We make welding equipment and sell it through dealers, who fit out small and medium fabricators.
They need a floor-standing six-axis robot arm for arc welding; we expect to sell 400 a year.

1. Carry an 8 kg torch, its centre of mass up to 150 mm ahead of the tool face and 80 mm off its axis, plus a 12 kg wire feeder near the elbow (four M8 on 50 x 20 mm).
2. Reach 2,015 mm from the foot's turning axis to the wrist centre.
3. Cover a full circle on the foot with no dead angle; roll the forearm ±150° and bend the wrist ±125°.
4. Move the three large joints at 110°/s or more and the three small ones at 280°/s or more.
5. Return to a taught point within ±0.1 mm.
6. The torch's hose, up to 40 mm thick, enters the torch centrally from behind. It must not catch on the work.
7. The front 600 mm of the arm, wrist straight, must pass a 320 mm round opening at any roll.
8. Torch mount: 65 mm register, six M4 and a 4 mm dowel on a 57.5 mm circle.
9. Floor plate: three M20 anchors on a 504 mm circle, each between two 10 mm pins 56 mm apart.
10. Our 400 V cabinet holds the six servo channels. Its leads end in a 46-pole size 24B plug and a 12-pole M23 plug.
11. At most 300 kg, lifting gear included. Fork tines are 160 x 60 mm, 830 mm between centres.
12. Hold its pose when power fails. The large joints must stop at their ends even if the control does not stop them.
13. Live with spatter and grinding dust.
14. After a drive is changed, a dealer's fitter must restore every joint's zero without measuring equipment.

We have turning, milling, grinding, painting and assembly in house. Outside we buy forgings, mouldings, pressings, iron and light-alloy castings, cut sheet, gears, springs, heat treatment, electronics and standard drives.

## Design

**The hose decides the wrist**

The hose enters the torch from behind, on the tool's axis. Led along the outside, it needs slack for the forearm's roll: ±165° round a tube of 55 mm radius is 5.76 rad x 55 = 0.32 m of loose hose, hanging just where the arm enters the work. So the hose goes through the middle. It enters at the elbow, runs in a liner of 50 mm bore down the forearm, through a 56 mm hole in the wrist frame, between the two cheeks of the hand and out through a 50 mm bore in the tool flange. The nearest wall is a cheek, 24 mm from the axis; a 40 mm hose needs 20.

The wrist's motors could sit at the elbow and drive through nested hollow shafts. Round a 55 mm liner the inner shaft needs bearings of about 60 x 78 mm and the outer one about 85 x 110, with hollow bevel gears at the front, and each mesh adds play. I put both motors in the forearm instead, lying across it. They are 142 mm long and the fork is 150 mm wide inside. Each drives a toothed belt in one side member. Over the belt covers the wrist is 240 mm wide, and its corners sweep about 288 mm when it rolls. The price is that the wrist's cables must cross the rolling joint.

**Lengths and torques**

The shoulder stands 260 mm out, the link arm is 680 mm, and the wrist centre lies 1,062 mm ahead of the elbow axis and 170 mm above it. Reach is 260 + 680 + √(1062² + 170²) = 2,015 mm.

I estimate 30 kg for the link, 36 for the elbow and 22 for forearm and wrist. At full stretch the shoulder, A2, holds 9.81 x (30 x 0.34 + 36 x 0.75 + 22 x 1.5 + 8 x 2.1 + 12 x 0.53) = about 920 N m. A 9 N m motor through a 141:1 cycloidal reducer gives 9 x 141 x 0.8 = 1,015, so I rate it at 1,000, with 2,800 at peak. That is close, but it avoids a counterbalance. A1, the foot's joint, takes the same motor and reducer, whose own bearings carry the column. The elbow joint, A3, holds 9.81 x (36 x 0.07 + 22 x 0.82 + 8 x 1.43) = about 315 N m against 412 rated.

At the wrist the torch asks 8 x 9.81 x √(0.35² + 0.08²) = 28 N m, and the hand perhaps 4 more. With the wrist bent by 90° the forearm's roll, A4, sees the same 32 N m; it is rated at 60. The bend, A5, gets 0.5 N m x 111 x 0.72 = 40 N m through its belt and an 80:1 strain wave reducer. The torch's turn, A6, needs 8 x 9.81 x 0.08 = 6.3 N m and is rated at 12.

**Play at the torch**

A4 must be hollow, so its last stage is a spur pinion of 28 teeth beside a ring gear of 106, module 1.5. At 400 a year I have these gears hobbed and hardened but not ground, and allow 0.09 mm of play. At 350 mm from the axis that becomes 0.09 x 350 / 79.5 = 0.4 mm, twice the whole band of ±0.1. A second, thin gear beside the ring gear therefore takes up the play. Six springs of 88 N at 68.5 mm radius turn it against the pinion with 36 N m, just above the 32 that the load asks. The gearbox also shifts by 0.3 mm either way to set the mesh.

A6 goes round the hose too: belt, bevel pair, a shaft in the thick right cheek, and a spur pair. The shaft runs in an eccentric sleeve, which is turned to set the play.

**A full circle with a stop**

A fixed finger and lug would block part of the circle. I let the finger swing: it sits on a ring that turns 17° either way on the column's hub between two polyurethane buffers. Finger and lug together take 11° from each half-turn, so the column stops at 180 - 11 + 17 = 186°, just past a working range of ±185°. A2 and A3 have fixed stops with buffers.

**What the pieces are made of**

The large bodies are hollow and curved, and 400 a year does not carry permanent moulds for them, so they are sand-cast on cores and milled or turned at the seats. The base is ductile iron, since its mass does not move. Column, link, elbow, forearm, wrist frame and hand are A356 aluminium. The link is a closed box with walls of about 10 mm; taking its middle as 128 x 150 mm, I is 16 x 10⁶ mm⁴, and the peak 2,800 N m gives 2.8 x 10⁶ x 75 / (16 x 10⁶) = 13 MPa. Steel rings under the reducers' output screws spread their load over the aluminium. The gears and shafts that we make are 42CrMo4. Flat pieces are laser-cut.

The fork brackets are 12 mm S355 plates with welded pockets, 190 x 90 mm clear. Each carries 1,256 N at 192 mm from its outermost bolt, or 241 N m; about 110 mm of plate width remains there, which gives 91 MPa.

Motors with brakes and resolvers, reducers, bearings, belts, bevel gears, seals and connectors are bought.

**Cables**

In the base the cables lie in a rolling loop of conduit round the reducer's pedestal. They rise through the column's disc and loop over shoulder and elbow; the wrist's four cables cross A4 between the liner and the forearm's bore. Outside, the bundle wears a sleeve against spatter, and so do its branches to the motors, up to their plugs: they carry 400 V, and a burnt one can give a shock or start a fire. The wrist motors' branches need none, since they lie inside the forearm as far as their plugs, which stand in the windows of the liner's carrier. A board in the base reads all six resolvers, so one data lead is enough.

**Building and repairing it**

The base takes the A1 reducer, then the column, its motor flange and motor. The A2 drive goes in from the left and the link from the right; the elbow follows with its A3 drive, then the forearm and the A4 gearbox. The harness is laid next. The liner halts 227 mm out of the forearm while the wrist's cables are tied to it, and then goes home. Wrist frame, hand, pivots, motors and belts close the arm.

Every joint is at zero when a 4 mm pin passes two reamed holes. On A6 the torch comes off, and the pin comes through a gauge set on the tool flange's dowel hole. The gauge is a steel cap over the flange's 65 mm register, with a 4 mm dowel and an arm that reaches back over the nose. The nose has a radius of 52 mm and its vent plug stands 50 + 1 + 3 = 54 mm out, so the arm's underside runs 56 mm from the axis; its reamed hole lies 200 - 122.5 = 77.5 mm behind the flange's face. Pin and gauge go in the box with each arm, and are not in the model.

**Check against the brief**

- Payload and feeder: to be tested. On estimated masses A2 uses 920 of 1,000 N m at full stretch, which leaves only 80 N m for an arm that comes out heavier. The masses must be taken from the model before release; if they are too high, A2 needs a stronger motor or a counterbalance.
- Reach: met, 2,015 mm.
- Range: met; ±185° on the foot for the full circle, ±165° roll for ±150°, ±140° bend for ±125°. The hose's life at full bend is to be tested. The wrist's cables take the roll on about 360 mm, from the liner's guide to its tie; their maker's limit for twist must be compared.
- Speed: met by the gearing; 125°/s is the slowest large joint, for 110, and 315°/s the slowest small one, for 280. A5 is nearest its motor's limit: 320 x 111.4 / 6 = 5,940 of 6,000 rpm.
- Return within ±0.1 mm: missed on paper when the load reverses, otherwise to be tested, and the hardest target. The bevel pair behind the A4 pinion still leaves 0.03 / 33.75 / 3.79 x 350 = 0.08 mm when the load reverses, and the planetary gearhead's play comes on top. A6's spur pair leaves 0.048 / 38.4 x 80 = 0.1 mm at 80 mm off the axis, and its bevel pair 0.03 / 16 / 5.33 x 80 = 0.03. Together that is 0.21 mm, past the 0.2 mm band, and a gearhead with the usual 10 arc minutes adds 0.0029 / 3 / 3.79 x 350 = 0.09. The A1 reducer outweighs them all: such reducers may lose 1 arc minute, which is 0.00029 x 2,015 = 0.58 mm at full reach, so closer gears at A4 and A6 would still miss. The play is taken up alike each time if a point is always reached from the same side, which is how the trade measures return; the manual requires this of every program. Whether the buyer can work so is not yet answered, and the miss stays open; if not, A1 first needs a reducer with less play.
- Hose: met with the wrist straight, 24 mm from the axis to the nearest wall. With the wrist bent it can bow out of the open fork and catch; to be tested. At 125° an arc into the flange has a radius of only 125 / tan 62.5° = 65 mm, so the hose's least radius must be known and a guide in the fork worked out first.
- Opening: met, 288 of 320 mm.
- Torch, feeder, floor, cabinet and fork sizes: met; 65 mm register with its holes on 57.5, M8 on 50 x 20, anchors on 504 with pins 56 apart, 46 and 12 poles, pockets of 190 x 90 for 160 x 60 tines, 830 apart. The cabinet's pin layout and data protocol must be asked of the buyer.
- Mass: 240 kg and 16 for the brackets, 256 of 300 in all by estimate; met, to be weighed.
- Power failure: all six motors have brakes; their holding is to be tested. A2's must be rated for 920 / 141 = 6.5 N m.
- End stops: fitted on the three large joints; whether the buffers take a hit at full speed is to be worked out from the moving masses, then tested. A4 and A5 have only software limits, so a runaway would strain the wrist's cables at A4 and the hose at A5; both need a stop, which isn't in the model yet.
- Spatter and dust: lip seals, gaskets, a V-ring under the column, and sleeves on the cables outside; to be tested, above all at the wrist motors' plugs, which stand bare behind their motors and have still to be given a cover.
- Zero: met by the pin alone on A1 to A5; open on A6 until its gauge is drawn.

One more weak spot is service: to change a wrist cable, the wrist frame must come off so that the liner can be drawn out.

design.py (build123d, millimetres) builds the pieces and their assembly, and ends with product, the parts list, where each made piece names the folder of its shop programs. Its other words: bodies: what moves as one, the first standing still; joins: how the copies of a body hold; joints: a tree, each at 0 in the pose drawn; stops: copies that meet at the end of a range; couples: gears, screws, belts and cables; followers: pushed along until they touch; order: each copy with the way it comes from, and how far; show: about six seconds of the product at work; stands: false if it is held, hung or bolted down; mounted: what a wall, door or bench holds; pushed: stays until it is moved on; yearly: how many are made in a year; spec: the ratings, loads, sizes and flows of such a product; drives: what moves each axis; tools: tool points with their payload; unit: two parts of one bought reducer or screw; harnesses: wires and cables with their ends, holds and runs, cut to length. Part 1 of 5:

FILE: design.py
"""Six-axis arc-welding robot with a hollow wrist: 8 kg payload, 2015 mm reach."""
import math
from bisect import bisect
from collections import namedtuple
from functools import cache
from itertools import accumulate, pairwise

from build123d import *


X, Y, Z, ORIGIN = Vector(1, 0, 0), Vector(0, 1, 0), Vector(0, 0, 1), Vector(0, 0, 0)

# Axes
SHOULDER_OUT, SHOULDER_UP, LINK, RISE, FOREARM, HAND = 260, 675, 680, 170, 1062, 200
A2 = Vector(SHOULDER_OUT, 0, SHOULDER_UP)
A3 = A2 + Z * LINK
A4 = A3 + Z * RISE  # the point of the forearm's axis above A3
A5 = A4 + X * FOREARM  # the wrist centre

# Threads and fits
PITCH = {3: 0.5, 4: 0.7, 5: 0.8, 6: 1, 8: 1.25, 10: 1.5, 12: 1.75, 16: 1.5, 20: 1.5}  # M16 and M20 are fine plug threads
TAP_DRILL = {3: 2.5, 4: 3.3, 5: 4.2, 6: 5, 8: 6.8, 10: 8.5, 12: 10.2, 16: 14.5, 20: 18.5}
CLEAR = {3: 3.4, 4: 4.5, 5: 5.5, 6: 6.6, 8: 9, 10: 11, 12: 13.5}
CAP_HEAD = {3: (5.5, 2.5), 4: (7, 3), 5: (8.5, 4), 6: (10, 5), 8: (13, 6), 10: (16, 8), 12: (18, 10)}  # head, key
PILOT_PLAY, WIDE_PLAY = 0.04, 0.14  # come off each spigot; the second off those in milled seats
SEAT_PLAY = 0.1  # in the milled seats that place a link on a reducer; the motors are centred by turned fits
NIP = 0.6  # gap under a ring that clamps a bearing; more than the widths stray
WASHER, GASKET, SQUEEZED = 1.6, 2, 1.6  # thickness; a gasket as cut and as fitted
BACKLASH = 0.03  # modules off the teeth of each spur gear; they are hardened, and not ground
BEVEL_BACKLASH = 0.015  # off the teeth of each bevel gear; shims on both axes set each pair
VENT, VENT_PITCH = 8, 1  # thread of the gear rooms' vent plugs
SETTING_PIN, DOWEL = 4, (6, 16)  # each axis is at its zero when a setting pin passes two reamed holes
DRILL_POINT, REAMING, REAMER_LEAD = 140, 0.25, 0.6
STOCK = 3  # on the faces of castings that are machined
Circlip = namedtuple("Circlip", "groove wide thick band lug hole")
SMALL_CIRCLIP, LARGE_CIRCLIP = Circlip(16.2, 1.1, 1, 2.3, 3.8, 1.7), Circlip(126, 4.15, 4, 11.6, 11.8, 4)  # DIN 471, for shafts of 17 and 130

# Servo motors with brake and resolver
Motor = namedtuple("Motor", "square flat length flange pilot circle bolt shaft stub key octagon")
MAIN_MOTOR = Motor(152, 74, 197, 12, 130, 184, 10, 32, 50, 10, True)
ELBOW_MOTOR = Motor(110, 74, 186, 10, 95, 130, 8, 19, 40, 6, False)
ROLL_MOTOR = Motor(66, 42, 170, 7, 50, 75, 5, 11, 23, 4, False)
WRIST_MOTOR = Motor(55, 34, 142, 8, 40, 63, 4, 8, 31, 0, False)
GEARHEAD_SHAFT = ROLL_MOTOR._replace(shaft=12, stub=19)
SHAFT_THREAD = {MAIN_MOTOR: 10, ELBOW_MOTOR: 6}  # in the shaft's end, for the screw that holds the input gear

# Cycloidal reducers with their main bearings; they run in grease, and their flanges are bedded in liquid sealant
Reducer = namedtuple("Reducer", "rim circle bolt body output length front back out_circle out_bolt bore hub sun lobes")
MAIN_REDUCER = Reducer(221, 204, 8, 186, 160, 80, 30, 54, 130, 12, 56, 50, 28, 39)
ELBOW_REDUCER = Reducer(159, 147, 6, 133, 112, 65, 24, 44, 90, 8, 36, 30, 20, 39)
OUTPUT_PILOT = 3  # the output's depth in the link that it carries
OUTPUT_ANGLES = [group + step for group in (60, 180, 300) for step in (-27, -9, 9, 27)]
CASE_BOLTS, MAIN_RATIO = 12, 141
Flange = namedtuple("Flange", "height ring seal seal_width")  # between a reducer and its motor
MAIN_FLANGE, ELBOW_FLANGE = Flange(70, 36, 72, 8), Flange(55, 29, 47, 7)

# Base
DRUM_FOOT, DRUM_TOP, DRUM_HEIGHT, DRUM_WALL, BASE_FLOOR = 218, 211, 386, 6, 16  # wall and floor
FOOT = [(282, 64, 14), (146, 171, 200), (-40, 261, 90), (-110, 261, 60), (-184, 213, 60), (-220, 168, 25), (-224, 120)]
ANCHOR_RADIUS, ANCHOR_SEAT, ANCHOR_ANGLES = 252, 20, (0, 120, 240)
BOX_BACK, BOX_HALF, BOX_LOW, BOX_TOP = -284, 128, 25, 272
WING_HALF, WING_LENGTH, WING_HEIGHT = 165, 142, 158
WING_MIDDLE = Vector(BOX_BACK + WING_LENGTH / 2, 0, 191)
HOOD_DEPTH, HOOD_WALL, LID = 63, 5, 4
A1_OUTPUT = 363  # height of the A1 reducer's output face
PEDESTAL_TOP = A1_OUTPUT - MAIN_REDUCER.back
SUMP_FLOOR = A1_OUTPUT - MAIN_REDUCER.length - 20
A1_GAUGE = Vector(-240, 59, BOX_TOP + 4)
SEAL_TRACK = 389  # under the column's disc, for the V-ring
STOP_HUB, STOP_RING, STOP_RIM, STOP_FINGER, STOP_LUG, STOP_SWING = 240, 15, 12, 42, 30, 17  # the trailing stop of A1
GAUGE_STUD = 10
BOARD, BOARD_HOLES, BOARD_THICK, BOARD_STANDOFF = (104, 116), (92, 104), 1.6, 25

# Rotating column
DISC, DISC_UNDER, CUP, CUP_BORE, HEAD = 268, 390, 141, 113, 133
CUP_FLOOR = A1_OUTPUT + 25
HEAD_RIGHT, HEAD_LEFT, COLUMN_WALL = -68, 30, 12
BACK_SLOPE = 46
A2_OUTPUT = -76
PAD_TOP = 418
A2_STOP, A2_STOP_RADIUS, A2_STOP_LEAN, A2_STOP_HALF = A2 - Y * 120, 116, -12, 37
MAIN_BUFFER, ELBOW_BUFFER = (40, 40, 10), (30, 12, 8)  # across, high, thread
PRESSURE_RING = 5  # steel, under the reducers' output screws

# Fork-lift brackets; the robot is carried with its arm folded over the base
POCKET, POCKET_WALL, POCKET_LENGTH, POCKET_X, POCKET_Y, FORK_PLATE = (200, 100), 5, 80, 140, 415, 12
FORK_BOLTS = [(104, -188), (104, -223), (-112, -206)]

# Link arm
LINK_INNER, LINK_OUTER, LINK_WALL, CORE_HOLE = -144, -272, 10, 47
LINK_SECTIONS = [(LINK_INNER, 98, 84), (-208, 88, 68), (LINK_OUTER, 73, 47)]  # y, radius at A2, radius at A3
UPPER_BOSS = -120
A3_OUTPUT, A3_SPIGOT = -113, 128  # the link's spigot reaches into the elbow's barrel, to the reducer
Hub = namedtuple("Hub", "z reducer output seat recess standoff")
LOWER_HUB, UPPER_HUB = Hub(0, MAIN_REDUCER, A2_OUTPUT, -100, 78, 50), Hub(LINK, ELBOW_REDUCER, A3_OUTPUT, -141, 58, 20)
HUB_COVER = 2
A2_GAUGE_ANGLE, A2_GAUGE_RADIUS, A3_GAUGE_RADIUS = 10, 162, 91

# Elbow, from A3
BARREL, BARREL_BORE, BARREL_RIGHT, BARREL_LEFT, BAND = 105, 84, -117, 38, 103
PLATE_BACK, PLATE_FRONT, BAND_LENGTH, BAND_CIRCLE = 125, 143, 136, 184
BARREL_STEP, DECK_SLOPE, ELBOW_WALL, COWL_FILLET = -49, 3, 10, 6
FEEDER_SEAT, FEEDER_HOLES = Vector(-147, -18, 40), (50, 20)  # four M8 for a wire feeder
HOSE_PAD, HOSE_HOLES = Vector(102, 0, RISE + BAND + 2), 20  # two M6 for a hose holder
BUFFER_RADIUS, BUFFER_Y = 124, -102
A4_MODULE, A4_PINION, A4_WHEEL, A4_BEVEL, A4_GEARHEAD = 1.5, 28, 106, (1.5, 15, 45), 8
A4_OFFSET = A4_MODULE * (A4_PINION + A4_WHEEL) / 2
A4_MOTOR_X, GEARBOX_BACK, GEARBOX, NECK_DROP, GEARHEAD_LENGTH = 104, 68, 50, 58, 71
PINION_HOOD, PINION_HOOD_LENGTH, PINION_POCKET, PINION_ROOM = 64, 80, 57, (50, 50)
GEARBOX_SPIGOT, GEARBOX_SHIFT = (62, 14), 0.3  # a jack screw shifts the gearbox to set its pinion's backlash
GEARBOX_FACE, NECK_BEARING = 3, (20, 37, 13)  # depth of the gearbox's seat in the plate; the bevel pinion's bearing
GEARHEAD_SCREWS = [Vector(x, y) for x in (-20, 4) for y in (-38, 38)]
PLATE_SPIGOT, A4_SEAL = (165, 17), (130, 150, 10)

# Forearm, from A3
ROLLER_BEARING = (120, 150, 16)
ROLLER_AT = PLATE_FRONT + 91
RING_GEAR_AT, RING_GEAR_FLOOR = PLATE_FRONT + 4, 47
SCISSOR, SCISSOR_BORE = 5.6, 130  # a sprung gear beside the ring gear
SPRINGS, SPRING_RADIUS, SPRING_NOTCH = 6, 68.5, 18.5
SPRING_PIN_D, SPRING_PIN_L, SPRING_PIN_WALL, SPRING_PIN_CHAMFER, SPRING_PIN_SLOT = 5, 20, 1, 1, 0.6  # ISO 8752
Spring = namedtuple("Spring", "wire outer coils free fitted")
SCISSOR_SPRING = Spring(1.1, 5.5, 7, 16, 12.5)  # 88 N each, 36 N m together
TUBE_START, TUBE_END = ROLLER_AT + 8, 662
TUBE_CIRCLE, WRIST_CIRCLE, WRIST_BORE, WRIST_PILOT = 108, 136, 116, 122
LINER, LINER_WALL, LINER_LENGTH, CARRIER, CARRIER_EAR, CABLE_ANCHOR, PLUG_ANCHOR = 55, 2.5, 574, 4, 9, 480, 590
TYING_HALT = TUBE_END - CABLE_ANCHOR + 45  # the liner stands so far out while the wrist's cables are tied to it
GUIDE, GUIDE_CIRCLE, GUIDE_ANGLES, GUIDE_WINDOW = 6, 143, [65, 305], Vector(-42, -12)

# Wrist, from its centre
FRAME_BACK = TUBE_END - FOREARM
FRAME_SEAT = FRAME_BACK + 14
FORK, BELT_FLOOR, COVER_SEAT, COVER_HEIGHT, COVER_WALL = 75, 84, 94, 26, 3.5
SIDE = [(-372, -8, 92), (-320, -10, 96), (-245, -10, 85), (-180, -12, 70), (-120, -19, 56), (-60, -34, 48), (47, -47, 47)]  # x, lower and upper edge
WRIST_MOTOR_UP, BELT_PITCH, BELT_WIDTH, BELT_TEETH = 62, 3, 9, 256  # belts and pulleys
A5_PULLEYS, A6_PULLEYS, A5_RATIO = (32, 44), (16, 60), 80  # teeth on the motor and on the pivot
WRIST_MOTOR_X = -321
MOTOR_PLATE, TENSION_SCREW, TENSION_AT = (53, 3), (8, 60), (70, 55)  # the screw pushes on the motor's flange, in the belt's line
BRIDGE, BRIDGE_BACK, BRIDGE_FRONT, BRIDGE_SLOPE = 78, -246, -178, 6
BRIDGE_BORE, BRIDGE_MOUTH = 56, 10  # the rear mouth's radius keeps the wall even round the corner
COVER_SCREWS = [(-346, 16), (-200, 39), (-75, 15)]
PIVOT_BORE, PIVOT_CIRCLE, PIVOT_SCREWS, PIVOT_BEARING, PIVOT_SPACER, CHEEK = 25, 42, 8, (8, 19, 6), 10, 72
PIVOT_TIP, PIVOT_SHOULDER, PIVOT_SEAT, PIVOT_END = 63, 65, 86, 93  # its bearings begin at the shoulder
PIVOT_SEAL, A5_SEAL, SEAL_BOSS = (12, 22, 4), (25, 37, 5), 77.5
A5_REDUCER, A5_REDUCER_CIRCLE, A5_REDUCER_SEAT, A5_SCREW_SEAT = 85, 76, 38, 27
A5_PIN_X, A6_PIN_X = 36, 122.5
A6_MODULE, A6_PINION, A6_WHEEL, A6_BEVEL = 0.8, 18, 96, (1, 16, 32)
A6_OFFSET = A6_MODULE * (A6_PINION + A6_WHEEL) / 2
A6_SLEEVE, A6_SLEEVE_START, A6_SLEEVE_LENGTH, ECCENTRIC, SLEEVE_FLAT, SLEEVE_SCREWS_X = 30, 18, 105, 0.4, 13, 70
SLEEVE_COLLAR, A6_FRONT, A6_REAR, A6_GEAR_AT = (33, 3), (17, 26, 5), (8, 22, 7), 138  # A6_FRONT, A6_REAR: the bearings at the pinion and at the bevel wheel
SHIM, THIN_SHIM, WAVE_SPRING = 1, 0.5, 2  # as fitted; the shims are chosen to suit on assembly, on both axes of each bevel pair
NOSE, NOSE_END, CAP_CIRCLE = 52, 186, 95
FLANGE_BEARING, FLANGE_BEARING_AT = (65, 85, 10), 160
FLANGE, FLANGE_BORE, FLANGE_START = 65, 50, 125
FLANGE_SEAL, FLANGE_SEAL_AT = (55, 65, 8), 128  # the rear one
TOOL_CIRCLE = 57.5

BOTTOM = (Align.CENTER, Align.CENTER, Align.MIN)


# ---------------------------------------------------------------- Places and features

def frame(point, up, across=None):
    """A plane at a point that looks along up."""
    across = across or (Y if abs(up.X) > 0.99 else X - up * up.X)
    return Plane(origin=point, x_dir=across, z_dir=up)


def at(point, up=Z, across=None):
    return frame(point, up, across).location


def ring(centre, up, circle, angles, start=0):
    """Points of a bolt circle; angles is a list, or a number of even steps."""
    if isinstance(angles, int):
        angles = [start + 360 * k / angles for k in range(angles)]
    plane = frame(centre, up)
    return [plane.from_local_coords((*polar(circle / 2, a), 0)) for a in angles]


def polar(radius, angle):
    return radius * math.cos(math.radians(angle)), radius * math.sin(math.radians(angle))


def lean(angle):
    """The way that leans forward from upright by an angle."""
    return Z.rotate(Axis.Y, angle)


def outline(points, plane=Plane.XY):
    """A sketch through corners (x, y) or (x, y, radius)."""
    with BuildSketch(plane) as sketch:
        corners = [p[:2] for p in points]
        area = sum(a[0] * b[1] - a[1] * b[0] for a, b in zip(corners, corners[1:] + corners[:1]))
        Polygon(*(corners if area > 0 else corners[::-1]), align=None)
        for radius in {p[2] for p in points if len(p) == 3}:
            fillet([v for v in sketch.vertices() for p in points if p[2:] == (radius,) and math.dist(p[:2], (v.X, v.Y)) < 0.001], radius)
    return sketch.sketch


def slab(points, plane, thick, mode=Mode.ADD, taper=0):
    return extrude(outline(points, plane), amount=thick, mode=mode, taper=taper)


def turned(points, point=ORIGIN, up=Z, mode=Mode.ADD):
    """Revolves corners (radius, height) about an axis."""
    plane = frame(point, up)
    return revolve(outline(points, Plane(plane.origin, plane.x_dir, -plane.y_dir)), Axis(plane.origin, up), mode=mode)


def rod(points, up, d, length, mode=Mode.ADD, end=None):
    """A round boss or bore at each point; it tapers to the diameter end."""
    with Locations(*[at(p, up) for p in (points if isinstance(points, list) else [points])]):
        if end is None:
            Cylinder(d / 2, length, align=BOTTOM, mode=mode)
        else:
            Cone(d / 2, end / 2, length, align=BOTTOM, mode=mode)


def block(point, up, wide, deep, high, radius, mode=Mode.ADD, across=None, taper=0):
    corners = [(i * wide / 2, j * deep / 2, radius)[:3 if radius else 2] for i, j in ((1, 1), (-1, 1), (-1, -1), (1, -1))]
    return slab(corners, frame(point, up, across), high, mode, taper)


def sector(centre, inner, outer, first, last, wide):
    """A piece of a ring about y between two leans, from centre toward +y."""
    way = lean(first)
    plane = Plane(centre, way, way.cross(Y))
    revolve(outline([(inner, 0), (outer, 0, 3), (outer, wide, 3), (inner, wide)], plane), Axis(centre, Y), last - first)


def arc_rib(points, first, last):
    """Revolves corners (radius, height) about z, between two angles."""
    revolve(outline(points, Plane.XZ.rotated((0, 0, first))), Axis.Z, last - first)


Cut = namedtuple("Cut", "kind points up d depth inner lead through size pitch", defaults=(0, 0, False, None, 0))


def seat(points, up, d, high, inner=0, lead=0):
    """A round face or bore, from its floor upward; inner leaves a spigot, lead chamfers the mouth of a fit."""
    return Cut("seat", points if isinstance(points, list) else [points], up, d, high, inner, lead)


def pad(point, up, wide, deep, high, radius=10):
    """A flat face or window, from its floor upward."""
    return Cut("pad", [point], up, 2 * radius, high, size=(wide, deep))


def back_face(point, up, d, high, bore):
    """A face behind a bore, which looks away from up."""
    return Cut("back", [point], up, d, high, bore)


def drilled(points, up, d, depth, lead=0):
    return Cut("drill", points, up, d, depth, lead=lead, through=True)


def tapped(points, up, d, depth, through=False, pitch=0):
    return Cut("tap", points, up, d, depth, through=through, pitch=pitch or PITCH[d])


def vent_port(point, way, wall):
    """The thread for a taper plug, over a hole that the plug cannot pass."""
    return [tapped([point], way, VENT, 11, pitch=VENT_PITCH), drilled([point], way, 4, wall)]


def counterbored(points, up, d, depth):
    return Cut("flat", points, up, d, depth)


def reamed(points, up, d, depth):
    return Cut("bore", points, up, d, depth)


def drill_depth(cut):
    """How deep the full diameter of a tapped hole's drill goes."""
    return cut.depth + 2.5 * cut.pitch


def tap_drill(cut):
    return TAP_DRILL[cut.d] if cut.pitch == PITCH[cut.d] else cut.d - cut.pitch


def point_length(d):
    return d / 2 / math.tan(math.radians(DRILL_POINT / 2))


def cut_profile(cut):
    """Half the section of what a round cut takes away."""
    r, h, c = cut.d / 2, cut.depth, cut.lead
    if cut.kind == "seat":
        if cut.inner:
            i = cut.inner / 2
            return [(i, 0), (r, 0), (r, h), *([(i - c, h), (i, h - c)] if c else [(i, h)])]
        return [(0, 0), (r, 0), *([(r, h - c), (r + c, h)] if c else [(r, h)]), (0, h)]
    mouth = [(0, 0), *([(r + c, 0), (r, -c)] if c else [(r, 0)])]
    if cut.kind == "tap" and not cut.through:
        core, end = tap_drill(cut), drill_depth(cut)
        return [*mouth, (r, -h), (core / 2, -h), (core / 2, -end), (0, -end - point_length(core))]
    if cut.kind == "bore":
        return [*mouth, (r, -h), (r - REAMING / 2, -h), (r - REAMING / 2, -h - REAMER_LEAD), (0, -h - REAMER_LEAD)]
    return [*mouth, (r, -h), (0, -h)]


def cut_shape(cut):
    """What a cut takes away, about the origin."""
    with BuildPart(mode=Mode.PRIVATE) as shape:
        if cut.kind == "pad":
            block(ORIGIN, Z, *cut.size, cut.depth, cut.d / 2)
        else:
            turned(cut_profile(cut))
    return shape.part


def machine(cuts):
    """Takes faces, seats and holes out of the piece that is being built."""
    faces = [cut for cut in cuts if cut.kind in ("seat", "pad", "back")]
    for kind in (faces, [cut for cut in cuts if cut not in faces]):
        if kind:
            add([at(p, cut.up) * shape for cut, shape in zip(kind, map(cut_shape, kind)) for p in cut.points], mode=Mode.SUBTRACT)


def machined(casting, cuts):
    with BuildPart() as piece:
        add(casting)
        machine(cuts)
    return piece.part


# Steps (diameter, up to z), from z = 0; lead: a cone (diameter at z = 0, length) that opens a seal's lip; grooves: (diameter, from z, width)
Round = namedtuple("Round", "outside inside chamfer lead grooves", defaults=((), 0.5, None, ()))


def contour(steps, chamfer, inside=False):
    """Corners (radius, z) of a stepped outside or bore, with its projecting edges chamfered."""
    way, points, z = -1 if inside else 1, [], 0
    for k, (d, end) in enumerate(steps):
        for height, near, along in ((z, k - 1, 1), (end, k + 1, -1)):
            proud = way * (d - steps[near][0]) / 2 if 0 <= near < len(steps) else math.inf
            pair = [(d / 2 - way * chamfer, height), (d / 2, height + along * chamfer)][::along]
            points += pair if d and proud > 1.5 * chamfer else [(d / 2, height)]
        z = end
    return points


def outer_contour(shape):
    points = contour(shape.outside, shape.chamfer)
    return [(shape.lead[0] / 2, 0), (points[1][0], shape.lead[1]), *points[2:]] if shape.lead else points


def spun(shape):
    """The body of a turned piece."""
    bore = contour(shape.inside, shape.chamfer, True) or [(0, 0), (0, shape.outside[-1][1])]
    turned(outer_contour(shape) + bore[::-1])
    for d, start, wide in shape.grooves:
        turned([(d / 2, start), (d, start), (d, start + wide), (d / 2, start + wide)], mode=Mode.SUBTRACT)


Teeth = namedtuple("Teeth", "module count start end")


def half_tooth(module, count, radius, backlash):
    """Half the angle that an involute tooth of 20 degrees takes at a radius, in degrees."""
    involute = lambda a: math.tan(a) - a
    pitch, pressure = module * count / 2, math.radians(20)
    base = pitch * math.cos(pressure)
    return math.degrees((math.pi * module / 2 - backlash) / (2 * pitch) + involute(pressure) - involute(math.acos(min(base / radius, 1))))


def hob(teeth):
    """Cuts spur teeth; one of them stands on +x."""
    m, n = teeth.module, teeth.count
    radii = [m * (n / 2 + k) for k in (-1.25, max(-1, -0.03 * n), 0.1, 1.05)]
    edges = []
    for k in range(n):
        rise, fall, onward = ([polar(r, 360 * (k + i) / n + side * half_tooth(m, n, r, BACKLASH * m)) for r in radii] for i, side in ((0, -1), (0, 1), (1, -1)))
        edges += [Edge.make_line(*rise[:2]), Edge.make_three_point_arc(*rise[1:]), Edge.make_line(rise[3], fall[3]),
                  Edge.make_three_point_arc(*fall[:0:-1]), Edge.make_line(fall[1], fall[0]), Edge.make_line(fall[0], onward[0])]
    gaps = Face(Wire.make_circle(radii[3] + m), [Wire(edges)])
    extrude(Pos(Z * teeth.start) * gaps, amount=teeth.end - teeth.start, dir=Z, mode=Mode.SUBTRACT, clean=False)


# ---------------------------------------------------------------- Lofted bodies

def section(x, y0, y1, z0, z1, n, mid, slope, side):
    """The outline across X at x: y0 to y1 wide at height mid, z0 to z1 high. n: 2 an ellipse, 3 full, 6 nearly square; (above, below) if they differ. Both halves lean in from mid by slope, the draft."""
    y, half, edges = (y0 + y1) / 2, (y1 - y0) / 2, []
    for high, power in zip((z1 - mid, z0 - mid), n if isinstance(n, tuple) else (n, n)):
        if abs(high) < 1e-6:
            edges.append(Edge.make_line((x, y1, mid), (x, y0, mid)))
            continue
        lean = min(slope * abs(high), 0.6 * half)
        turns = [k * math.pi / 400 for k in range(401)]
        rise = [abs(math.sin(t)) ** (2 / power) if 0 < k < 400 else 0 for k, t in enumerate(turns)]
        fine = [Vector(x, y + (half - lean * r) * math.copysign(abs(math.cos(t)) ** (2 / power), math.cos(t)), mid + high * r) for t, r in zip(turns, rise)]
        run = [0, *accumulate((b - a).length for a, b in zip(fine, fine[1:]))]
        spots = [(bisect(run, s := run[-1] * k / 12) - 1, s) for k in range(1, 12)]
        points = [fine[0], *(fine[i] + (fine[i + 1] - fine[i]) * ((s - run[i]) / (run[i + 1] - run[i])) for i, s in spots), fine[-1]]
        ways = [Vector(0, -lean, way * high).normalized() * (run[-1] / 12) for way in (1, -1)]
        edges.append(Edge.make_spline(points, ways, parameters=list(range(13)), scale=False))
    return Wire([edges[side < 0], Edge.make_line((x, y0, mid), (x, y1, mid))] if side else edges)


def rounded(s, depth, how):
    """Rows that close the end s over depth: a "dome", a barrel about "y" or "z" (which narrows at its tip, for draft), or "flat" with an edge of that radius."""
    x, y0, y1, z0, z1, n, mid = s
    y, out = (y0 + y1) / 2, []
    for f in (0.12, 0.2, 0.3, 0.4, 0.5, 0.6, 0.7, 0.8, 0.87, 0.93, 0.97, 0.99, 1):
        fy, fz = {"dome": (f, f), "y": (1, f), "z": (f, 1 - (1 - f) ** 4 * 1.3), "flat": (1, 1)}[how]
        edge = abs(depth) * (1 - f) * (how == "flat")
        out.append((x + depth * (1 - math.sqrt(1 - f * f)), y + (y0 - y) * fy + edge, y + (y1 - y) * fy - edge, mid + (z0 - mid) * fz + edge, mid + (z1 - mid) * fz - edge, n, mid))
    return out


def even(rows):
    """Rows at even steps, on curves that pass through the given ones and never overshoot them: a loft through uneven sections bulges."""
    flat = [(*r[:5], *(r[5] if isinstance(r[5], tuple) else (r[5], r[5])), r[6]) for r in rows]
    steps = [math.hypot(b[0] - a[0], max(abs(v - u) for u, v in zip(a[1:5], b[1:5]))) for a, b in zip(flat, flat[1:])]
    rates = [[(v - u) / h for u, v in zip(a, b)] for a, b, h in zip(flat, flat[1:], steps)]
    slopes = [rates[0], *([2 * p * q / (p + q) if p * q > 0 else 0 for p, q in zip(a, b)] for a, b in zip(rates, rates[1:])), rates[-1]]
    out, count = [], min(max(round(sum(steps) / 15), 20), 40)
    for i in range(count):
        s, k = i * sum(steps) / (count - 1), 0
        while k < len(steps) - 1 and s > steps[k]:
            s, k = s - steps[k], k + 1
        t, h = s / steps[k], steps[k]
        r = [(1 + 2 * t) * (1 - t) ** 2 * a + t * (1 - t) ** 2 * h * p + t * t * (3 - 2 * t) * b + t * t * (t - 1) * h * q for a, b, p, q in zip(flat[k], flat[k + 1], slopes[k], slopes[k + 1])]
        out.append((*r[:5], (r[5], r[6]), r[7]))
    return out


def laid(rows, wall, start, end, past):
    rows = [(*r[:5], r[5] if len(r) > 5 else 2.5, r[6] if len(r) > 6 else (r[3] + r[4]) / 2) for r in rows]
    if wall:
        slope = lambda k, i: (rows[min(k + 1, len(rows) - 1)][i] - rows[max(k - 1, 0)][i]) / (rows[min(k + 1, len(rows) - 1)][0] - rows[max(k - 1, 0)][0])
        rows = [(r[0], *(r[i] + wall * math.hypot(1, slope(k, i)) * (1 if i % 2 else -1) for i in range(1, 5)), *r[5:]) for k, r in enumerate(rows)]
    for way, how in ((1, start), (-1, end)):
        first, rest = (rows[0], rows[1:]) if way > 0 else (rows[-1], rows[-2::-1])
        first = (first[0] + way * (wall if how else -past * bool(wall)), *first[1:])
        rows = ((rounded(first, way * max(how[0] - wall, 1), how[1]) if how else [first]) + rest)[::way]
    return even(rows)


def body(rows, wall=0.0, start=None, end=None, side=0, past=1.0, draft=1.5, plane=Plane.XY):
    """A smooth solid along X through rows (x, y0, y1, z0, z1, n, mid); n and mid may be left off; mid = z0 (a flat bottom) is for solid bodies with square or dome ends only.
    start, end: (depth, "dome", "y", "z" or "flat") closes that end inside the first or last x, round or with an edge radius, and the next row lies further in than depth; None cuts it square and leaves it open.
    With wall: the room inside, which runs past an open end. side: 1 or -1 gives only what lies above or below mid; a room then reaches 1 past it, so that a half shell is the one less the other. plane: where X, Y and Z lie."""
    rows = [(*r[:6], r[6] - side * bool(wall)) for r in laid(rows, wall, start, end, past)]
    near = [(rows[max(k - 1, 0)], rows[min(k + 1, len(rows) - 1)]) for k in range(len(rows))]
    steep = [min(math.hypot(1, max(abs(b[1] - a[1]), abs(b[2] - a[2])) / (b[0] - a[0])), 4) for a, b in near]
    return Solid.make_loft([plane * section(*r, math.tan(math.radians(draft)) * s, side) for r, s in zip(rows, steep)])


# ---------------------------------------------------------------- Base

LID_SCREWS = [Vector(BOX_BACK, y * (BOX_HALF - 9), z) for y in (-1, 1) for z in (BOX_LOW + 9, (BOX_LOW + BOX_TOP) / 2, BOX_TOP - 9)]
HOOD_SCREWS = [(i * 42, j * (WING_HEIGHT / 2 - 8)) for i in (-1, 1) for j in (-1, 1)]
BOARD_POSTS = [WING_MIDDLE + Vector(i * BOARD_HOLES[0] / 2 + 8, -WING_HALF, j * BOARD_HOLES[1] / 2) for i in (-1, 1) for j in (-1, 1)]
ANCHORS = ring(Z * ANCHOR_SEAT, Z, 2 * ANCHOR_RADIUS, list(ANCHOR_ANGLES))
BASE_CLIP = Vector(-136, -50, 99)  # faces the cable window
CONDUIT_BORE, CONDUIT = 34, 42.5  # deeply corrugated robot conduit NW 36 round the A1 cable loop
EARTH_SCREW, LOCK_WASHER = WING_MIDDLE + Vector(0, WING_HALF, -54), 0.7
EARTH_TERMINAL = Vector(-250, BOX_HALF + 4, 65)  # for the cell's bonding conductor
DRAIN_ANGLE, DRAIN_LENGTH = 105, 162  # from the A1 reducer's sump down to the drum's outside
DRAIN_WAY = lean(120).rotate(Axis.Z, DRAIN_ANGLE)
DRAIN = Vector(*polar(83, DRAIN_ANGLE), SUMP_FLOOR + 26) + DRAIN_WAY * DRAIN_LENGTH


def wing_points(side):
    return [WING_MIDDLE + Vector(x, side * WING_HALF, z) for x, z in HOOD_SCREWS]


@cache
def base_casting():
    with BuildPart() as base:
        slab(FOOT + [(p[0], -p[1], *p[2:]) for p in FOOT[::-1]], Plane.XY.offset(-STOCK), 50, taper=2)
        turned([(0, -STOCK), (300, -STOCK), (300, 16), (215, 37), (0, 37)], mode=Mode.INTERSECT)
        turned([(0, -STOCK), (222, -STOCK), (221, 36), (DRUM_FOOT, 40, 6), (DRUM_TOP, DRUM_HEIGHT), (0, DRUM_HEIGHT)])
        for side in (-1, 1):  # ears at the back of the foot
            block(Vector(-216, side * 160, -STOCK), Z, 26, 28, 22, 5, taper=2)
        # Connection box with a wing for each hood
        block(Vector(BOX_BACK - STOCK, 0, (BOX_LOW + BOX_TOP) / 2), X, 2 * BOX_HALF, BOX_TOP - BOX_LOW, 140, 6)
        block(WING_MIDDLE - Y * (WING_HALF + STOCK), Y, WING_LENGTH, WING_HEIGHT, 2 * (WING_HALF + STOCK), 8)
        rod(A1_GAUGE - Z * 8, Z, 28, 8 + STOCK, end=24)
        with BuildPart(mode=Mode.SUBTRACT):
            block(Vector(BOX_BACK + 14, 0, (BOX_LOW + BOX_TOP) / 2), X, 2 * BOX_HALF - 14, BOX_TOP - BOX_LOW - 14, 120, 8)
            block(WING_MIDDLE + Vector(3, 12 - WING_HALF, 0), Y, WING_LENGTH - 22, WING_HEIGHT - 32, 2 * WING_HALF - 24, 8)
            rod(ORIGIN, Z, 2 * DRUM_FOOT + 2, DRUM_HEIGHT, Mode.SUBTRACT, 2 * DRUM_TOP)
            block(Vector(BOX_BACK - 10, 0, (BOX_LOW + BOX_TOP) / 2), X, 2 * BOX_HALF - 36, BOX_TOP - BOX_LOW - 36, 30, 12)
            block(WING_MIDDLE + Vector(2, -WING_HALF - 10, 0), Y, 108, 88, 30, 10)
            block(WING_MIDDLE + Vector(2, WING_HALF - 20, 0), Y, 108, 88, 30, 10)
        # The cable loop's room round the pedestal, the reducer's sump and the pedestal's hollow
        turned([(88, BASE_FLOOR, 10), (DRUM_FOOT - DRUM_WALL, BASE_FLOOR, 8), (DRUM_TOP - DRUM_WALL, DRUM_HEIGHT + 1), (0, DRUM_HEIGHT + 1), (0, SUMP_FLOOR + 12),
                (90, SUMP_FLOOR + 12, 4), (90, PEDESTAL_TOP + STOCK), (112, PEDESTAL_TOP + STOCK), (112, SUMP_FLOOR + 14, 10), (88, SUMP_FLOOR - 16, 20)], mode=Mode.SUBTRACT)
        turned([(0, -STOCK), (80, -STOCK), (79, SUMP_FLOOR, 14), (0, SUMP_FLOOR)], mode=Mode.SUBTRACT)
        block(Vector(-230, 18, 140), X, 184, 208, 60, 20, Mode.SUBTRACT)  # window for the cables and a hand
        block(BASE_CLIP - Z * (BASE_CLIP.Z / 2 - 12), X, 26, BASE_CLIP.Z, 58, 8)
        rod(EARTH_TERMINAL, -Y, 22, 20)
        rod(DRAIN, -DRAIN_WAY, 31, DRAIN_LENGTH - 20)
        block(Vector(0, 198, 346), Z, STOP_LUG, 22, 36, 2)  # meets the stop ring's finger
        arc_rib([(187, 354, 2), (187, 344, 3), (208, 332), (208, 354)], 68, 112)
        for anchor, angle in zip(ANCHORS, ANCHOR_ANGLES):
            way = X.rotate(Axis.Z, angle)
            block(anchor + way * 14 + Z * 2, Z, 80, 80, 30, 6, Mode.SUBTRACT, way, -2)
    return base.part


BASE_CUTS = [
    pad(X * 30, -Z, 540, 550, STOCK, 41),
    drilled([Vector(p.X, p.Y, 0) for p in ANCHORS], -Z, 22, ANCHOR_SEAT + 2),
    drilled([Vector(ANCHOR_RADIUS, y, 0).rotate(Axis.Z, a) for a in ANCHOR_ANGLES for y in (-28, 28)], -Z, 10, ANCHOR_SEAT + 2),
    seat(Z * PEDESTAL_TOP, Z, 230, STOCK),
    seat(Z * (PEDESTAL_TOP - 28), Z, MAIN_REDUCER.body + SEAT_PLAY, 28, lead=1),
    tapped(ring(Z * PEDESTAL_TOP, Z, MAIN_REDUCER.circle, CASE_BOLTS), Z, 8, 19),
    seat(ANCHORS, Z, 40, 2),
    seat(A1_GAUGE, Z, 28, STOCK),
    tapped([A1_GAUGE], Z, 8, 11, True),
    pad(Vector(BOX_BACK, 0, (BOX_LOW + BOX_TOP) / 2), -X, 2 * BOX_HALF + 30, BOX_TOP - BOX_LOW + 30, STOCK, 41),
    tapped(LID_SCREWS, -X, 5, 10),
    *[pad(WING_MIDDLE + Vector(-4, side * WING_HALF, 0), Y * side, WING_LENGTH + 10, WING_HEIGHT + 16, STOCK) for side in (-1, 1)],
    *[tapped(wing_points(side), Y * side, 5, 10) for side in (-1, 1)],
    tapped(BOARD_POSTS, -Y, 3, 8),
    tapped([EARTH_SCREW], Y, 6, 12, True),
]
BASE_HOLES = [tapped([BASE_CLIP], -X, 6, 13), tapped([EARTH_TERMINAL], Y, 8, 13), tapped([DRAIN], DRAIN_WAY, 20, 17), drilled([DRAIN], DRAIN_WAY, TAP_DRILL[20], DRAIN_LENGTH)]


def make_base():
    return machined(base_casting(), BASE_CUTS + BASE_HOLES)


LID_MIDDLE = Vector(BOX_BACK, 0, (BOX_LOW + BOX_TOP) / 2)


def make_rear_lid():
    with BuildPart() as lid:
        block(ORIGIN, Z, 2 * BOX_HALF, BOX_TOP - BOX_LOW, LID, 6)
        rod([Vector(p.Y, p.Z - LID_MIDDLE.Z) for p in LID_SCREWS], Z, CLEAR[5], LID, Mode.SUBTRACT)
    return lid.part


def gasket(wide, deep, rim, holes):
    """A frame with an eye round each screw"""
    with BuildPart() as piece:
        with BuildSketch():
            RectangleRounded(wide, deep, 8)
            with BuildSketch(mode=Mode.SUBTRACT):
                RectangleRounded(wide - 2 * rim, deep - 2 * rim, 6)
                with Locations(*holes):
                    Circle(7, mode=Mode.SUBTRACT)
            with Locations(*holes):
                Circle(CLEAR[5] / 2, mode=Mode.SUBTRACT)
        extrude(amount=GASKET)
    return piece.part


def make_lid_gasket():
    return gasket(2 * BOX_HALF, BOX_TOP - BOX_LOW, 17, [(p.Y, p.Z - LID_MIDDLE.Z) for p in LID_SCREWS])


def make_hood_gasket():
    return gasket(WING_LENGTH, WING_HEIGHT, 10, HOOD_SCREWS)


@cache
def hood_casting():
    """Both connection hoods come from one casting, open toward -z."""
    with BuildPart() as hood:
        block(Z * -STOCK, Z, WING_LENGTH, WING_HEIGHT, HOOD_DEPTH + STOCK, 8, taper=1)
        fillet(hood.edges().group_by(Axis.Z)[-1], 5)
        with BuildPart(mode=Mode.SUBTRACT) as room:
            block(Vector(2, 0, -STOCK), Z, WING_LENGTH - 2 * HOOD_WALL - 4, WING_HEIGHT - 2 * HOOD_WALL, HOOD_DEPTH + STOCK - HOOD_WALL, 6, taper=1)
            fillet(room.edges().group_by(Axis.Z)[-1], 3)
            rod([Vector(x, y, -STOCK) for x, y in HOOD_SCREWS], Z, 12, HOOD_DEPTH, Mode.SUBTRACT, 15)
    return hood.part


SOCKET_FACE = Vector(STOCK - WING_LENGTH / 2, 0, 31)
DATA_SOCKET = SOCKET_FACE + Vector(0, 46, 6)
HEAVY_SCREWS, ROUND_SCREWS = (130, 32), (19.8, 19.8)  # size 24B bulkhead housing; M23 square flange
HOOD_CUTS = [
    pad(ORIGIN, -Z, WING_LENGTH + 30, WING_HEIGHT + 30, STOCK, 41),
    drilled([Vector(x, y, 0) for x, y in HOOD_SCREWS], -Z, CLEAR[5], 32),
    counterbored([Vector(x, y, HOOD_DEPTH) for x, y in HOOD_SCREWS], Z, 9.5, HOOD_DEPTH - 32),
    pad(SOCKET_FACE, -X, WING_HEIGHT + 30, 90, STOCK, 41),
]


def corners(middle, up, size):
    return [frame(middle, up).from_local_coords((i * size[0] / 2, j * size[1] / 2, 0)) for i in (-1, 1) for j in (-1, 1)]


MOTOR_HOOD_CUTS = HOOD_CUTS + [pad(SOCKET_FACE + X * 10, -X, 108, 35, 10, 5), tapped(corners(SOCKET_FACE, -X, HEAVY_SCREWS), -X, 4, 7.5, True)]
DATA_HOOD_CUTS = HOOD_CUTS + [drilled([DATA_SOCKET], -X, 20, 9), tapped(corners(DATA_SOCKET, -X, ROUND_SCREWS), -X, 3, 7.5, True)]


def make_motor_hood():
    return machined(hood_casting(), MOTOR_HOOD_CUTS)


def make_data_hood():
    return machined(hood_casting(), DATA_HOOD_CUTS)


# ---------------------------------------------------------------- Rotating column

FORK_POINTS = [Vector(side * x, side * y, PAD_TOP) for side in (1, -1) for x, y in FORK_BOLTS]
DISC_CLIP, DISC_CLIP_POST = Vector(-161, 3, 336), 67
CABLE_SLOT, SLOT, SLOT_WAY = Vector(20, 166, 408), (96, 40), Vector(*polar(1, -7))
HEAD_CLIP = A2 + lean(-52) * 146 + Y * 12
SIDE_CLIP = Vector(92, 132, 520)
COLUMN_EARTH = Vector(108, 120, 446)
GUIDE_RIBS = [Vector(208, -98, 468), Vector(118, -122, 520)]
CUP_BLOCK = Vector(-138, -78, 400)
HUB_FACE = A1_OUTPUT - OUTPUT_PILOT
STOP_SCREWS = ring(Z * HUB_FACE, Z, STOP_HUB - 17, 3, 15)
A1_PIN, A2_PIN = Vector(A1_GAUGE.X, A1_GAUGE.Y, 425), A2 + lean(A2_GAUGE_ANGLE) * A2_GAUGE_RADIUS - Y * 40
A1_BUFFERS = [(Vector(side * (STOP_FINGER / 2 + MAIN_BUFFER[1]), -151, 368).rotate(Axis.Z, side * STOP_SWING), (X * -side).rotate(Axis.Z, side * STOP_SWING)) for side in (-1, 1)]  # seat, way
A2_BUFFERS = [(A2_STOP + lean(angle) * A2_STOP_RADIUS - lean(angle + 90 * side) * MAIN_BUFFER[1], lean(angle + 90 * side))
              for side in (-1, 1) for angle in [A2_STOP_LEAN + side * A2_STOP_HALF]]


def column_body(wall):
    """The leg from the motor cup to the shoulder head; with a wall, the room inside it."""
    with BuildPart() as leg:
        slab([(50, wall - 132), (205, wall - 73, 200), (400, wall + HEAD_RIGHT - 1), (400, 24 - wall), (209, 62 - wall, 200), (56, 129 - wall), (-20, 0)], Plane.XY.offset(380), 450)
        if not wall:
            rod(Z * 380, Z, 2 * CUP + 0.6, 450)
        head = HEAD - wall
        nape = A2 + lean(-BACK_SLOPE) * head
        with BuildSketch(Plane.XZ):
            with BuildLine():
                tail = nape - lean(90 - BACK_SLOPE) * 450
                foot = DISC_UNDER + 4 - wall
                Polyline((nape.X, nape.Z), (tail.X, tail.Z), (tail.X, foot), (196 - 2.4 * wall, foot), (A2.X + head, 594 + 0.4 * wall), (A2.X + head, A2.Z))
                ThreePointArc((A2.X + head, A2.Z), (A2.X, A2.Z + head), (nape.X, nape.Z))
            make_face()
        extrude(amount=150, both=True, mode=Mode.INTERSECT)
        if wall:
            rod(Z * 370, Z, 2 * (CUP_BORE + wall), 450, Mode.SUBTRACT)
            rod(A2 - Y * 150, Y, 2 * HEAD + 16, 300, Mode.SUBTRACT, 2 * HEAD + 90)
            block(Vector(200, 0, 640), Z, 500, 400, 300, 0, Mode.SUBTRACT)
    return leg.part


@cache
def column_casting():
    with BuildPart() as column:
        add(column_body(0))
        turned([(0, HEAD_LEFT), (138, HEAD_LEFT, 6), (176, 140), (0, 140)], A2, Y, Mode.SUBTRACT)  # room round the A2 motor
        slab([(HEAD_LEFT + 1, 731), (53, 715), (104, 691), (104, 760), (HEAD_LEFT + 1, 760)], Plane.YZ.offset(80), 70, Mode.SUBTRACT)
        hub, rim = HUB_FACE - STOCK, STOP_HUB / 2 + STOCK
        turned([(0, hub), (rim, hub), (rim + 2, DISC_UNDER, 6), (DISC, DISC_UNDER, 2), (DISC, 399, 4), (CUP + 1, 405, 6), (CUP - 1, 425), (0, 425)])
        block(Vector(96, 86, 398), Z, 64, 60, 112, 6)  # buttress under the A2 motor
        arc_rib([(CUP - 4, 398), (236, 398), (234, 407, 2), (CUP - 4, 407)], 126, 174)  # step round the hose ramp
        for side in (1, -1):  # pads for the fork brackets
            for points in ([(78, -90), (130, -80), (130, -228, 6), (78, -250, 6)], [(-92, -100), (-92, -244, 6), (-134, -224, 6), (-134, -40)]):
                slab([(side * p[0], side * p[1], *p[2:]) for p in points], Plane.XY.offset(396), 17, taper=8)
        rod([p - Z * 12 for p in FORK_POINTS], Z, 34, 12 + STOCK, end=30)
        slab([(-251, 398), (-120, 398), (-120, 416), (-150, 416, 20), (-251, 407, 2)], Plane.YZ.offset(-62), 38)  # ramps between the pads
        slab([(-198, 398), (-110, 398), (-110, 419), (-150, 419, 20), (-198, 411, 2)], Plane.YZ.offset(-96), 22)
        slab([(12, 398), (150, 398), (24, 500, 5), (12, 484, 3)], Plane.YZ.offset(-208), 76)  # ramp for the torch hose
        slab([(22, 380), (128, 380), (128, 401, 3), (22, 476, 3)], Plane.YZ.offset(-198), 50, Mode.SUBTRACT)
        turned([(196, 399), (196, DISC_UNDER), (204, DISC_UNDER), (205, SEAL_TRACK - STOCK), (223, SEAL_TRACK - STOCK), (224, DISC_UNDER), (240, DISC_UNDER), (240, 399)])
        block(A1_PIN, -Z, 28, 44, 27, 5, across=Vector(A1_PIN.X, A1_PIN.Y), taper=-3)
        block(CABLE_SLOT, -Z, SLOT[0] + 12, SLOT[1] + 12, 9, 24, across=SLOT_WAY)
        for (point, way), side in zip(A1_BUFFERS, (-1, 1)):
            slab([(0, side * 19, 2), (-48, side * -7, 8), (-56, side * -56, 8), (-38, side * -48), (0, side * -21, 2)], frame(point - Z * 21, Z, way), 46)
        block(CUP_BLOCK, Z, 44, 40, 42, 5, across=Vector(*polar(1, 30)), taper=3)
        block(Vector(-192, -146, 398), Z, 46, 56, 24, 5, across=Vector(*polar(1, 37)), taper=3)
        for angle in (186, 217):
            block(Vector(*polar(196, angle), 398), Z, 124, 16, 14, 4, across=Vector(*polar(1, angle)), taper=8)
        for point in GUIDE_RIBS:
            block(point, Y, 84, 14, 40, 4, across=lean(30))
        ends = [point + way.cross(Y) * reach for point, way in A2_BUFFERS for reach in (19, -19)]
        slab([(end.X, end.Z, 3) for end in ends], Plane.XZ.offset(60), 80)
        slab([(268, 796), (298, 796), (302, 845, 3), (276, 845, 3)], Plane.XZ.offset(40), 26)  # guides the setting pin into the A2 gauge
        rod(Vector(186, -40, 775), Z, 20, 28, end=16)
        block(HEAD_CLIP - lean(-52) * 8 - Y * 18, Y, 22, 38, 18 + STOCK, 10, across=lean(38))
        rod(SIDE_CLIP - Y * 36, Y, 34, 36 + STOCK, end=22)
        rod(COLUMN_EARTH - Y * 10, Y, 24, 10 + STOCK, end=20)
        rod(DISC_CLIP - Z * STOCK, Z, 22, 60, end=30)
        add(column_body(COLUMN_WALL), mode=Mode.SUBTRACT)
        turned([(0, hub), (30, hub), (30, CUP_FLOOR + 4), (CUP_BORE, CUP_FLOOR + 4, 2), (CUP_BORE, 800), (0, 800)], mode=Mode.SUBTRACT)
        flange = A2_OUTPUT + MAIN_REDUCER.front + STOCK
        turned([(0, -110), (99, -110), (98, HEAD_RIGHT + 1), (90, HEAD_RIGHT + 1), (90, flange), (118, flange, 3), (120, 60), (0, 60)], A2, Y, Mode.SUBTRACT)
        block(CABLE_SLOT, -Z, *SLOT, 20, 18, Mode.SUBTRACT, SLOT_WAY)
    return column.part


A2_SEAT = A2 + Y * (A2_OUTPUT + MAIN_REDUCER.front)

COLUMN_CUTS = [
    seat(Z * HUB_FACE, -Z, STOP_HUB + 10, STOCK),
    seat(Z * (HUB_FACE + STOP_RING + 1), -Z, STOP_HUB + 38, STOP_RING + 1, STOP_HUB - 0.6, 1),
    seat(Z * A1_OUTPUT, -Z, MAIN_REDUCER.output + SEAT_PLAY, OUTPUT_PILOT, lead=0.5),
    seat(Z * SEAL_TRACK, -Z, 2 * DRUM_TOP + 30, 2 * STOCK, 2 * DRUM_TOP - 16),
    drilled(ring(Z * A1_OUTPUT, -Z, MAIN_REDUCER.out_circle, OUTPUT_ANGLES), -Z, CLEAR[12], 29),
    tapped(ring(Z * HUB_FACE, -Z, MAIN_REDUCER.circle, CASE_BOLTS), -Z, 8, 32, True),
    tapped(STOP_SCREWS, -Z, 8, 16),
    seat(DISC_CLIP, -Z, 26, STOCK),
    drilled([DISC_CLIP], -Z, CLEAR[8], DISC_CLIP_POST),
    seat(Z * CUP_FLOOR, Z, MAIN_REDUCER.rim, 4),
    seat(DISC_CLIP + Z * DISC_CLIP_POST, Z, 16, STOCK),
    seat(FORK_POINTS, Z, 34, STOCK),
    tapped(FORK_POINTS, Z, 12, 19),
    seat(A2_SEAT, Y, 226, STOCK),
    seat(A2_SEAT - Y * 46, Y, MAIN_REDUCER.body + SEAT_PLAY, 46, lead=1),
    tapped(ring(A2_SEAT, Y, MAIN_REDUCER.circle, CASE_BOLTS), Y, 8, 17),
    seat([HEAD_CLIP], Y, 24, STOCK),
    seat([SIDE_CLIP, COLUMN_EARTH], Y, 26, STOCK),
    tapped([HEAD_CLIP, SIDE_CLIP, COLUMN_EARTH], Y, 6, 12),
]
COLUMN_HOLES = [*[tapped([point], way, MAIN_BUFFER[2], 15) for point, way in A1_BUFFERS + A2_BUFFERS], reamed([A1_PIN], Z, SETTING_PIN, A1_PIN.Z - DISC_UNDER), reamed([A2_PIN], Y, SETTING_PIN, 26)]


def make_column():
    return machined(column_casting(), COLUMN_CUTS + COLUMN_HOLES)


def make_stop_ring():
    """It rides on the column's hub. The base's lug drags its finger against a buffer, one degree past each end of A1's range"""
    with BuildPart() as stop:
        with BuildSketch() as sketch:
            Circle(STOP_HUB / 2 + STOP_RIM)
            Rectangle(STOP_FINGER, 200, align=(Align.CENTER, Align.MAX))
            fillet(sketch.vertices().filter_by_position(Axis.Y, -210, -100), 2)
            Circle(STOP_HUB / 2, mode=Mode.SUBTRACT)
        extrude(amount=STOP_RING)
    return stop.part


def pressure_ring(reducer):
    """Spreads the load of a reducer's output screws over the aluminium"""
    wide = reducer.out_bolt + 10
    with BuildPart() as piece:
        rod(ORIGIN, Z, reducer.out_circle + wide, PRESSURE_RING)
        rod(ORIGIN, Z, reducer.out_circle - wide, PRESSURE_RING, Mode.SUBTRACT)
        rod(ring(ORIGIN, Z, reducer.out_circle, OUTPUT_ANGLES), Z, CLEAR[reducer.out_bolt], PRESSURE_RING, Mode.SUBTRACT)
    return piece.part


def make_a2_pressure_ring():
    return pressure_ring(MAIN_REDUCER)


def make_a3_pressure_ring():
    return pressure_ring(ELBOW_REDUCER)


def make_fork_plate():
    with BuildPart() as plate:
        slab([(-170, -408, 4), (170, -408, 4), (170, -293, 30), (120, -172, 12), (86, -172, 12), (58, -282, 10), (-72, -282, 10), (-96, -188, 12), (-130, -188, 12), (-170, -298, 30)], Plane.XY, FORK_PLATE)
        rod([Vector(*p) for p in FORK_BOLTS], Z, CLEAR[12], FORK_PLATE, Mode.SUBTRACT)
    return plate.part


def make_fork_pocket():
    with BuildPart() as pocket:
        block(ORIGIN, Z, *POCKET, POCKET_LENGTH, POCKET_WALL + 1)
        block(ORIGIN, Z, *(s - 2 * POCKET_WALL for s in POCKET), POCKET_LENGTH, 1, Mode.SUBTRACT)
    return pocket.part


# ---------------------------------------------------------------- Motor flanges

def flange_casting(flange, reducer, motor):
    with BuildPart() as casting:
        rod(Z * -STOCK, Z, reducer.rim + 2 * STOCK, flange.ring + 2 * STOCK, end=reducer.rim + STOCK)
        block(Z * flange.ring, Z, motor.square + 1, motor.square + 1, flange.height - flange.ring + STOCK, 9, taper=1)
        room = reducer.length - reducer.back + 2
        turned([(0, -STOCK), (reducer.body / 2 - STOCK + 1, -STOCK), (reducer.body / 2 - STOCK, room - 4), (motor.square / 2 - 7, room - 2, 6),
                (motor.square / 2 - 13, flange.height - 18, 6), (flange.seal / 2 - 7, flange.height - 18), (flange.seal / 2 - 8, flange.height + STOCK), (0, flange.height + STOCK)], mode=Mode.SUBTRACT)
    return casting.part


def grease_point(flange, _, motor):
    """The reducer is filled here, and drained by a plug in the base's drum or the link's hub"""
    return Vector(-motor.square / 2 - 7, 10, flange.ring)


def flange_faces(flange, reducer, motor):
    """What is turned: the reducer's side, then the motor's. Both pilots are H7."""
    top, room = Z * flange.height, reducer.length - reducer.back + 2
    return [
        seat(ORIGIN, -Z, reducer.rim + 10, STOCK),
        seat(Z * room, -Z, reducer.body, room, lead=1),
        seat(Z * (flange.ring + STOCK + 1), -Z, reducer.rim + 40, flange.ring + STOCK + 1, reducer.rim - 0.6, 0.5),
        seat(top, Z, reducer.rim + 10, STOCK),
        seat(top - Z * 5, Z, motor.pilot, 5, lead=0.5),
        seat(top - Z * (6 + flange.seal_width), Z, flange.seal, 1 + flange.seal_width, lead=0.5),
        seat(top - Z * 19, Z, flange.seal - 8, 13 - flange.seal_width),
    ]


def flange_cuts(flange, reducer, motor):
    room = reducer.length - reducer.back + 2
    return [
        drilled(ring(ORIGIN, -Z, reducer.circle, CASE_BOLTS), -Z, CLEAR[reducer.bolt], flange.ring + STOCK),
        seat(ring(Z * (flange.ring - WASHER), Z, reducer.circle, CASE_BOLTS), Z, reducer.rim - reducer.circle + 3, STOCK + WASHER),
        seat(grease_point(flange, reducer, motor), Z, 12, STOCK),  # room for the nipple's socket spanner
        tapped([grease_point(flange, reducer, motor) - Z * (flange.ring - room)], -Z, 6, flange.ring - room, True),
        tapped(ring(Z * flange.height, Z, motor.circle, 4, 45), Z, motor.bolt, 2 * motor.bolt + 1),
    ]


MAIN_DRIVE, ELBOW_DRIVE = (MAIN_FLANGE, MAIN_REDUCER, MAIN_MOTOR), (ELBOW_FLANGE, ELBOW_REDUCER, ELBOW_MOTOR)


def make_main_motor_flange():
    return machined(flange_casting(*MAIN_DRIVE), flange_faces(*MAIN_DRIVE) + flange_cuts(*MAIN_DRIVE))


def make_elbow_motor_flange():
    return machined(flange_casting(*ELBOW_DRIVE), flange_faces(*ELBOW_DRIVE) + flange_cuts(*ELBOW_DRIVE))


# ---------------------------------------------------------------- Link arm, from A2

LINK_CLIPS = [Vector(0, LINK_INNER + 4, z) for z in (258, 356)]
LINK_EARTH = Vector(-52, LINK_INNER + 4, 340)
LINK_BOSSES = [*LINK_CLIPS, LINK_EARTH]
A2_GAUGE = lean(A2_GAUGE_ANGLE) * A2_GAUGE_RADIUS - Y * 83
A3_GAUGE = Vector(0, -137, LINK + A3_GAUGE_RADIUS)
A2_RIB, A3_LUG = (92, 184), (160, 183)  # the leans between which the two stops run
LINK_CORE_HOLES = [Vector(0, LINK_INNER, z) for z in (307, 460)]
LINK_PADS = [Vector(0, LINK_OUTER + 2, 517), Vector(0, LINK_OUTER + 2, 186)]  # for the holders of a torch hose


def pear(y, z, radius, toward, small):
    """A sketch across y: a circle at height z, a smaller one further on, and the tangents between them."""
    way, slant = math.copysign(1, toward), math.degrees(math.asin((radius - small) / abs(toward)))
    (ax, az), (bx, bz) = polar(radius, slant * way), polar(small, slant * way)
    with BuildSketch(Plane.XZ.offset(-y), mode=Mode.PRIVATE) as sketch:
        with BuildLine():
            ThreePointArc((-ax, z + az), (0, z - way * radius), (ax, z + az))
            Line((ax, z + az), (bx, z + toward + bz))
            ThreePointArc((bx, z + toward + bz), (0, z + toward + way * small), (-bx, z + toward + bz))
            Line((-bx, z + toward + bz), (-ax, z + az))
        make_face()
    return sketch.sketch


def link_body(wall):
    """The link's tapered beam with its sloping ends; with a wall, the room between its sides and ends."""
    with BuildPart() as beam:
        loft([pear(y, 0, low - wall, LINK, high - wall) for y, low, high in LINK_SECTIONS])
        with BuildSketch(Plane.YZ):
            with BuildLine():
                ThreePointArc((LINK_OUTER + 3 + wall, 165), (-228 + wall, 15), (-150 + wall, -104))
                Polyline((-150 + wall, -104), (-300, -104), (-300, 175), (LINK_OUTER + 3 + wall, 165))
            make_face()
            with BuildLine():
                ThreePointArc((LINK_OUTER - 1 + wall, 525), (-234 + wall, 660), (-156 + wall, LINK + 90))
                Polyline((-156 + wall, LINK + 90), (-300, LINK + 90), (-300, 525), (LINK_OUTER - 1 + wall, 525))
            make_face()
        extrude(amount=120, both=True, mode=Mode.SUBTRACT)
    return beam.part
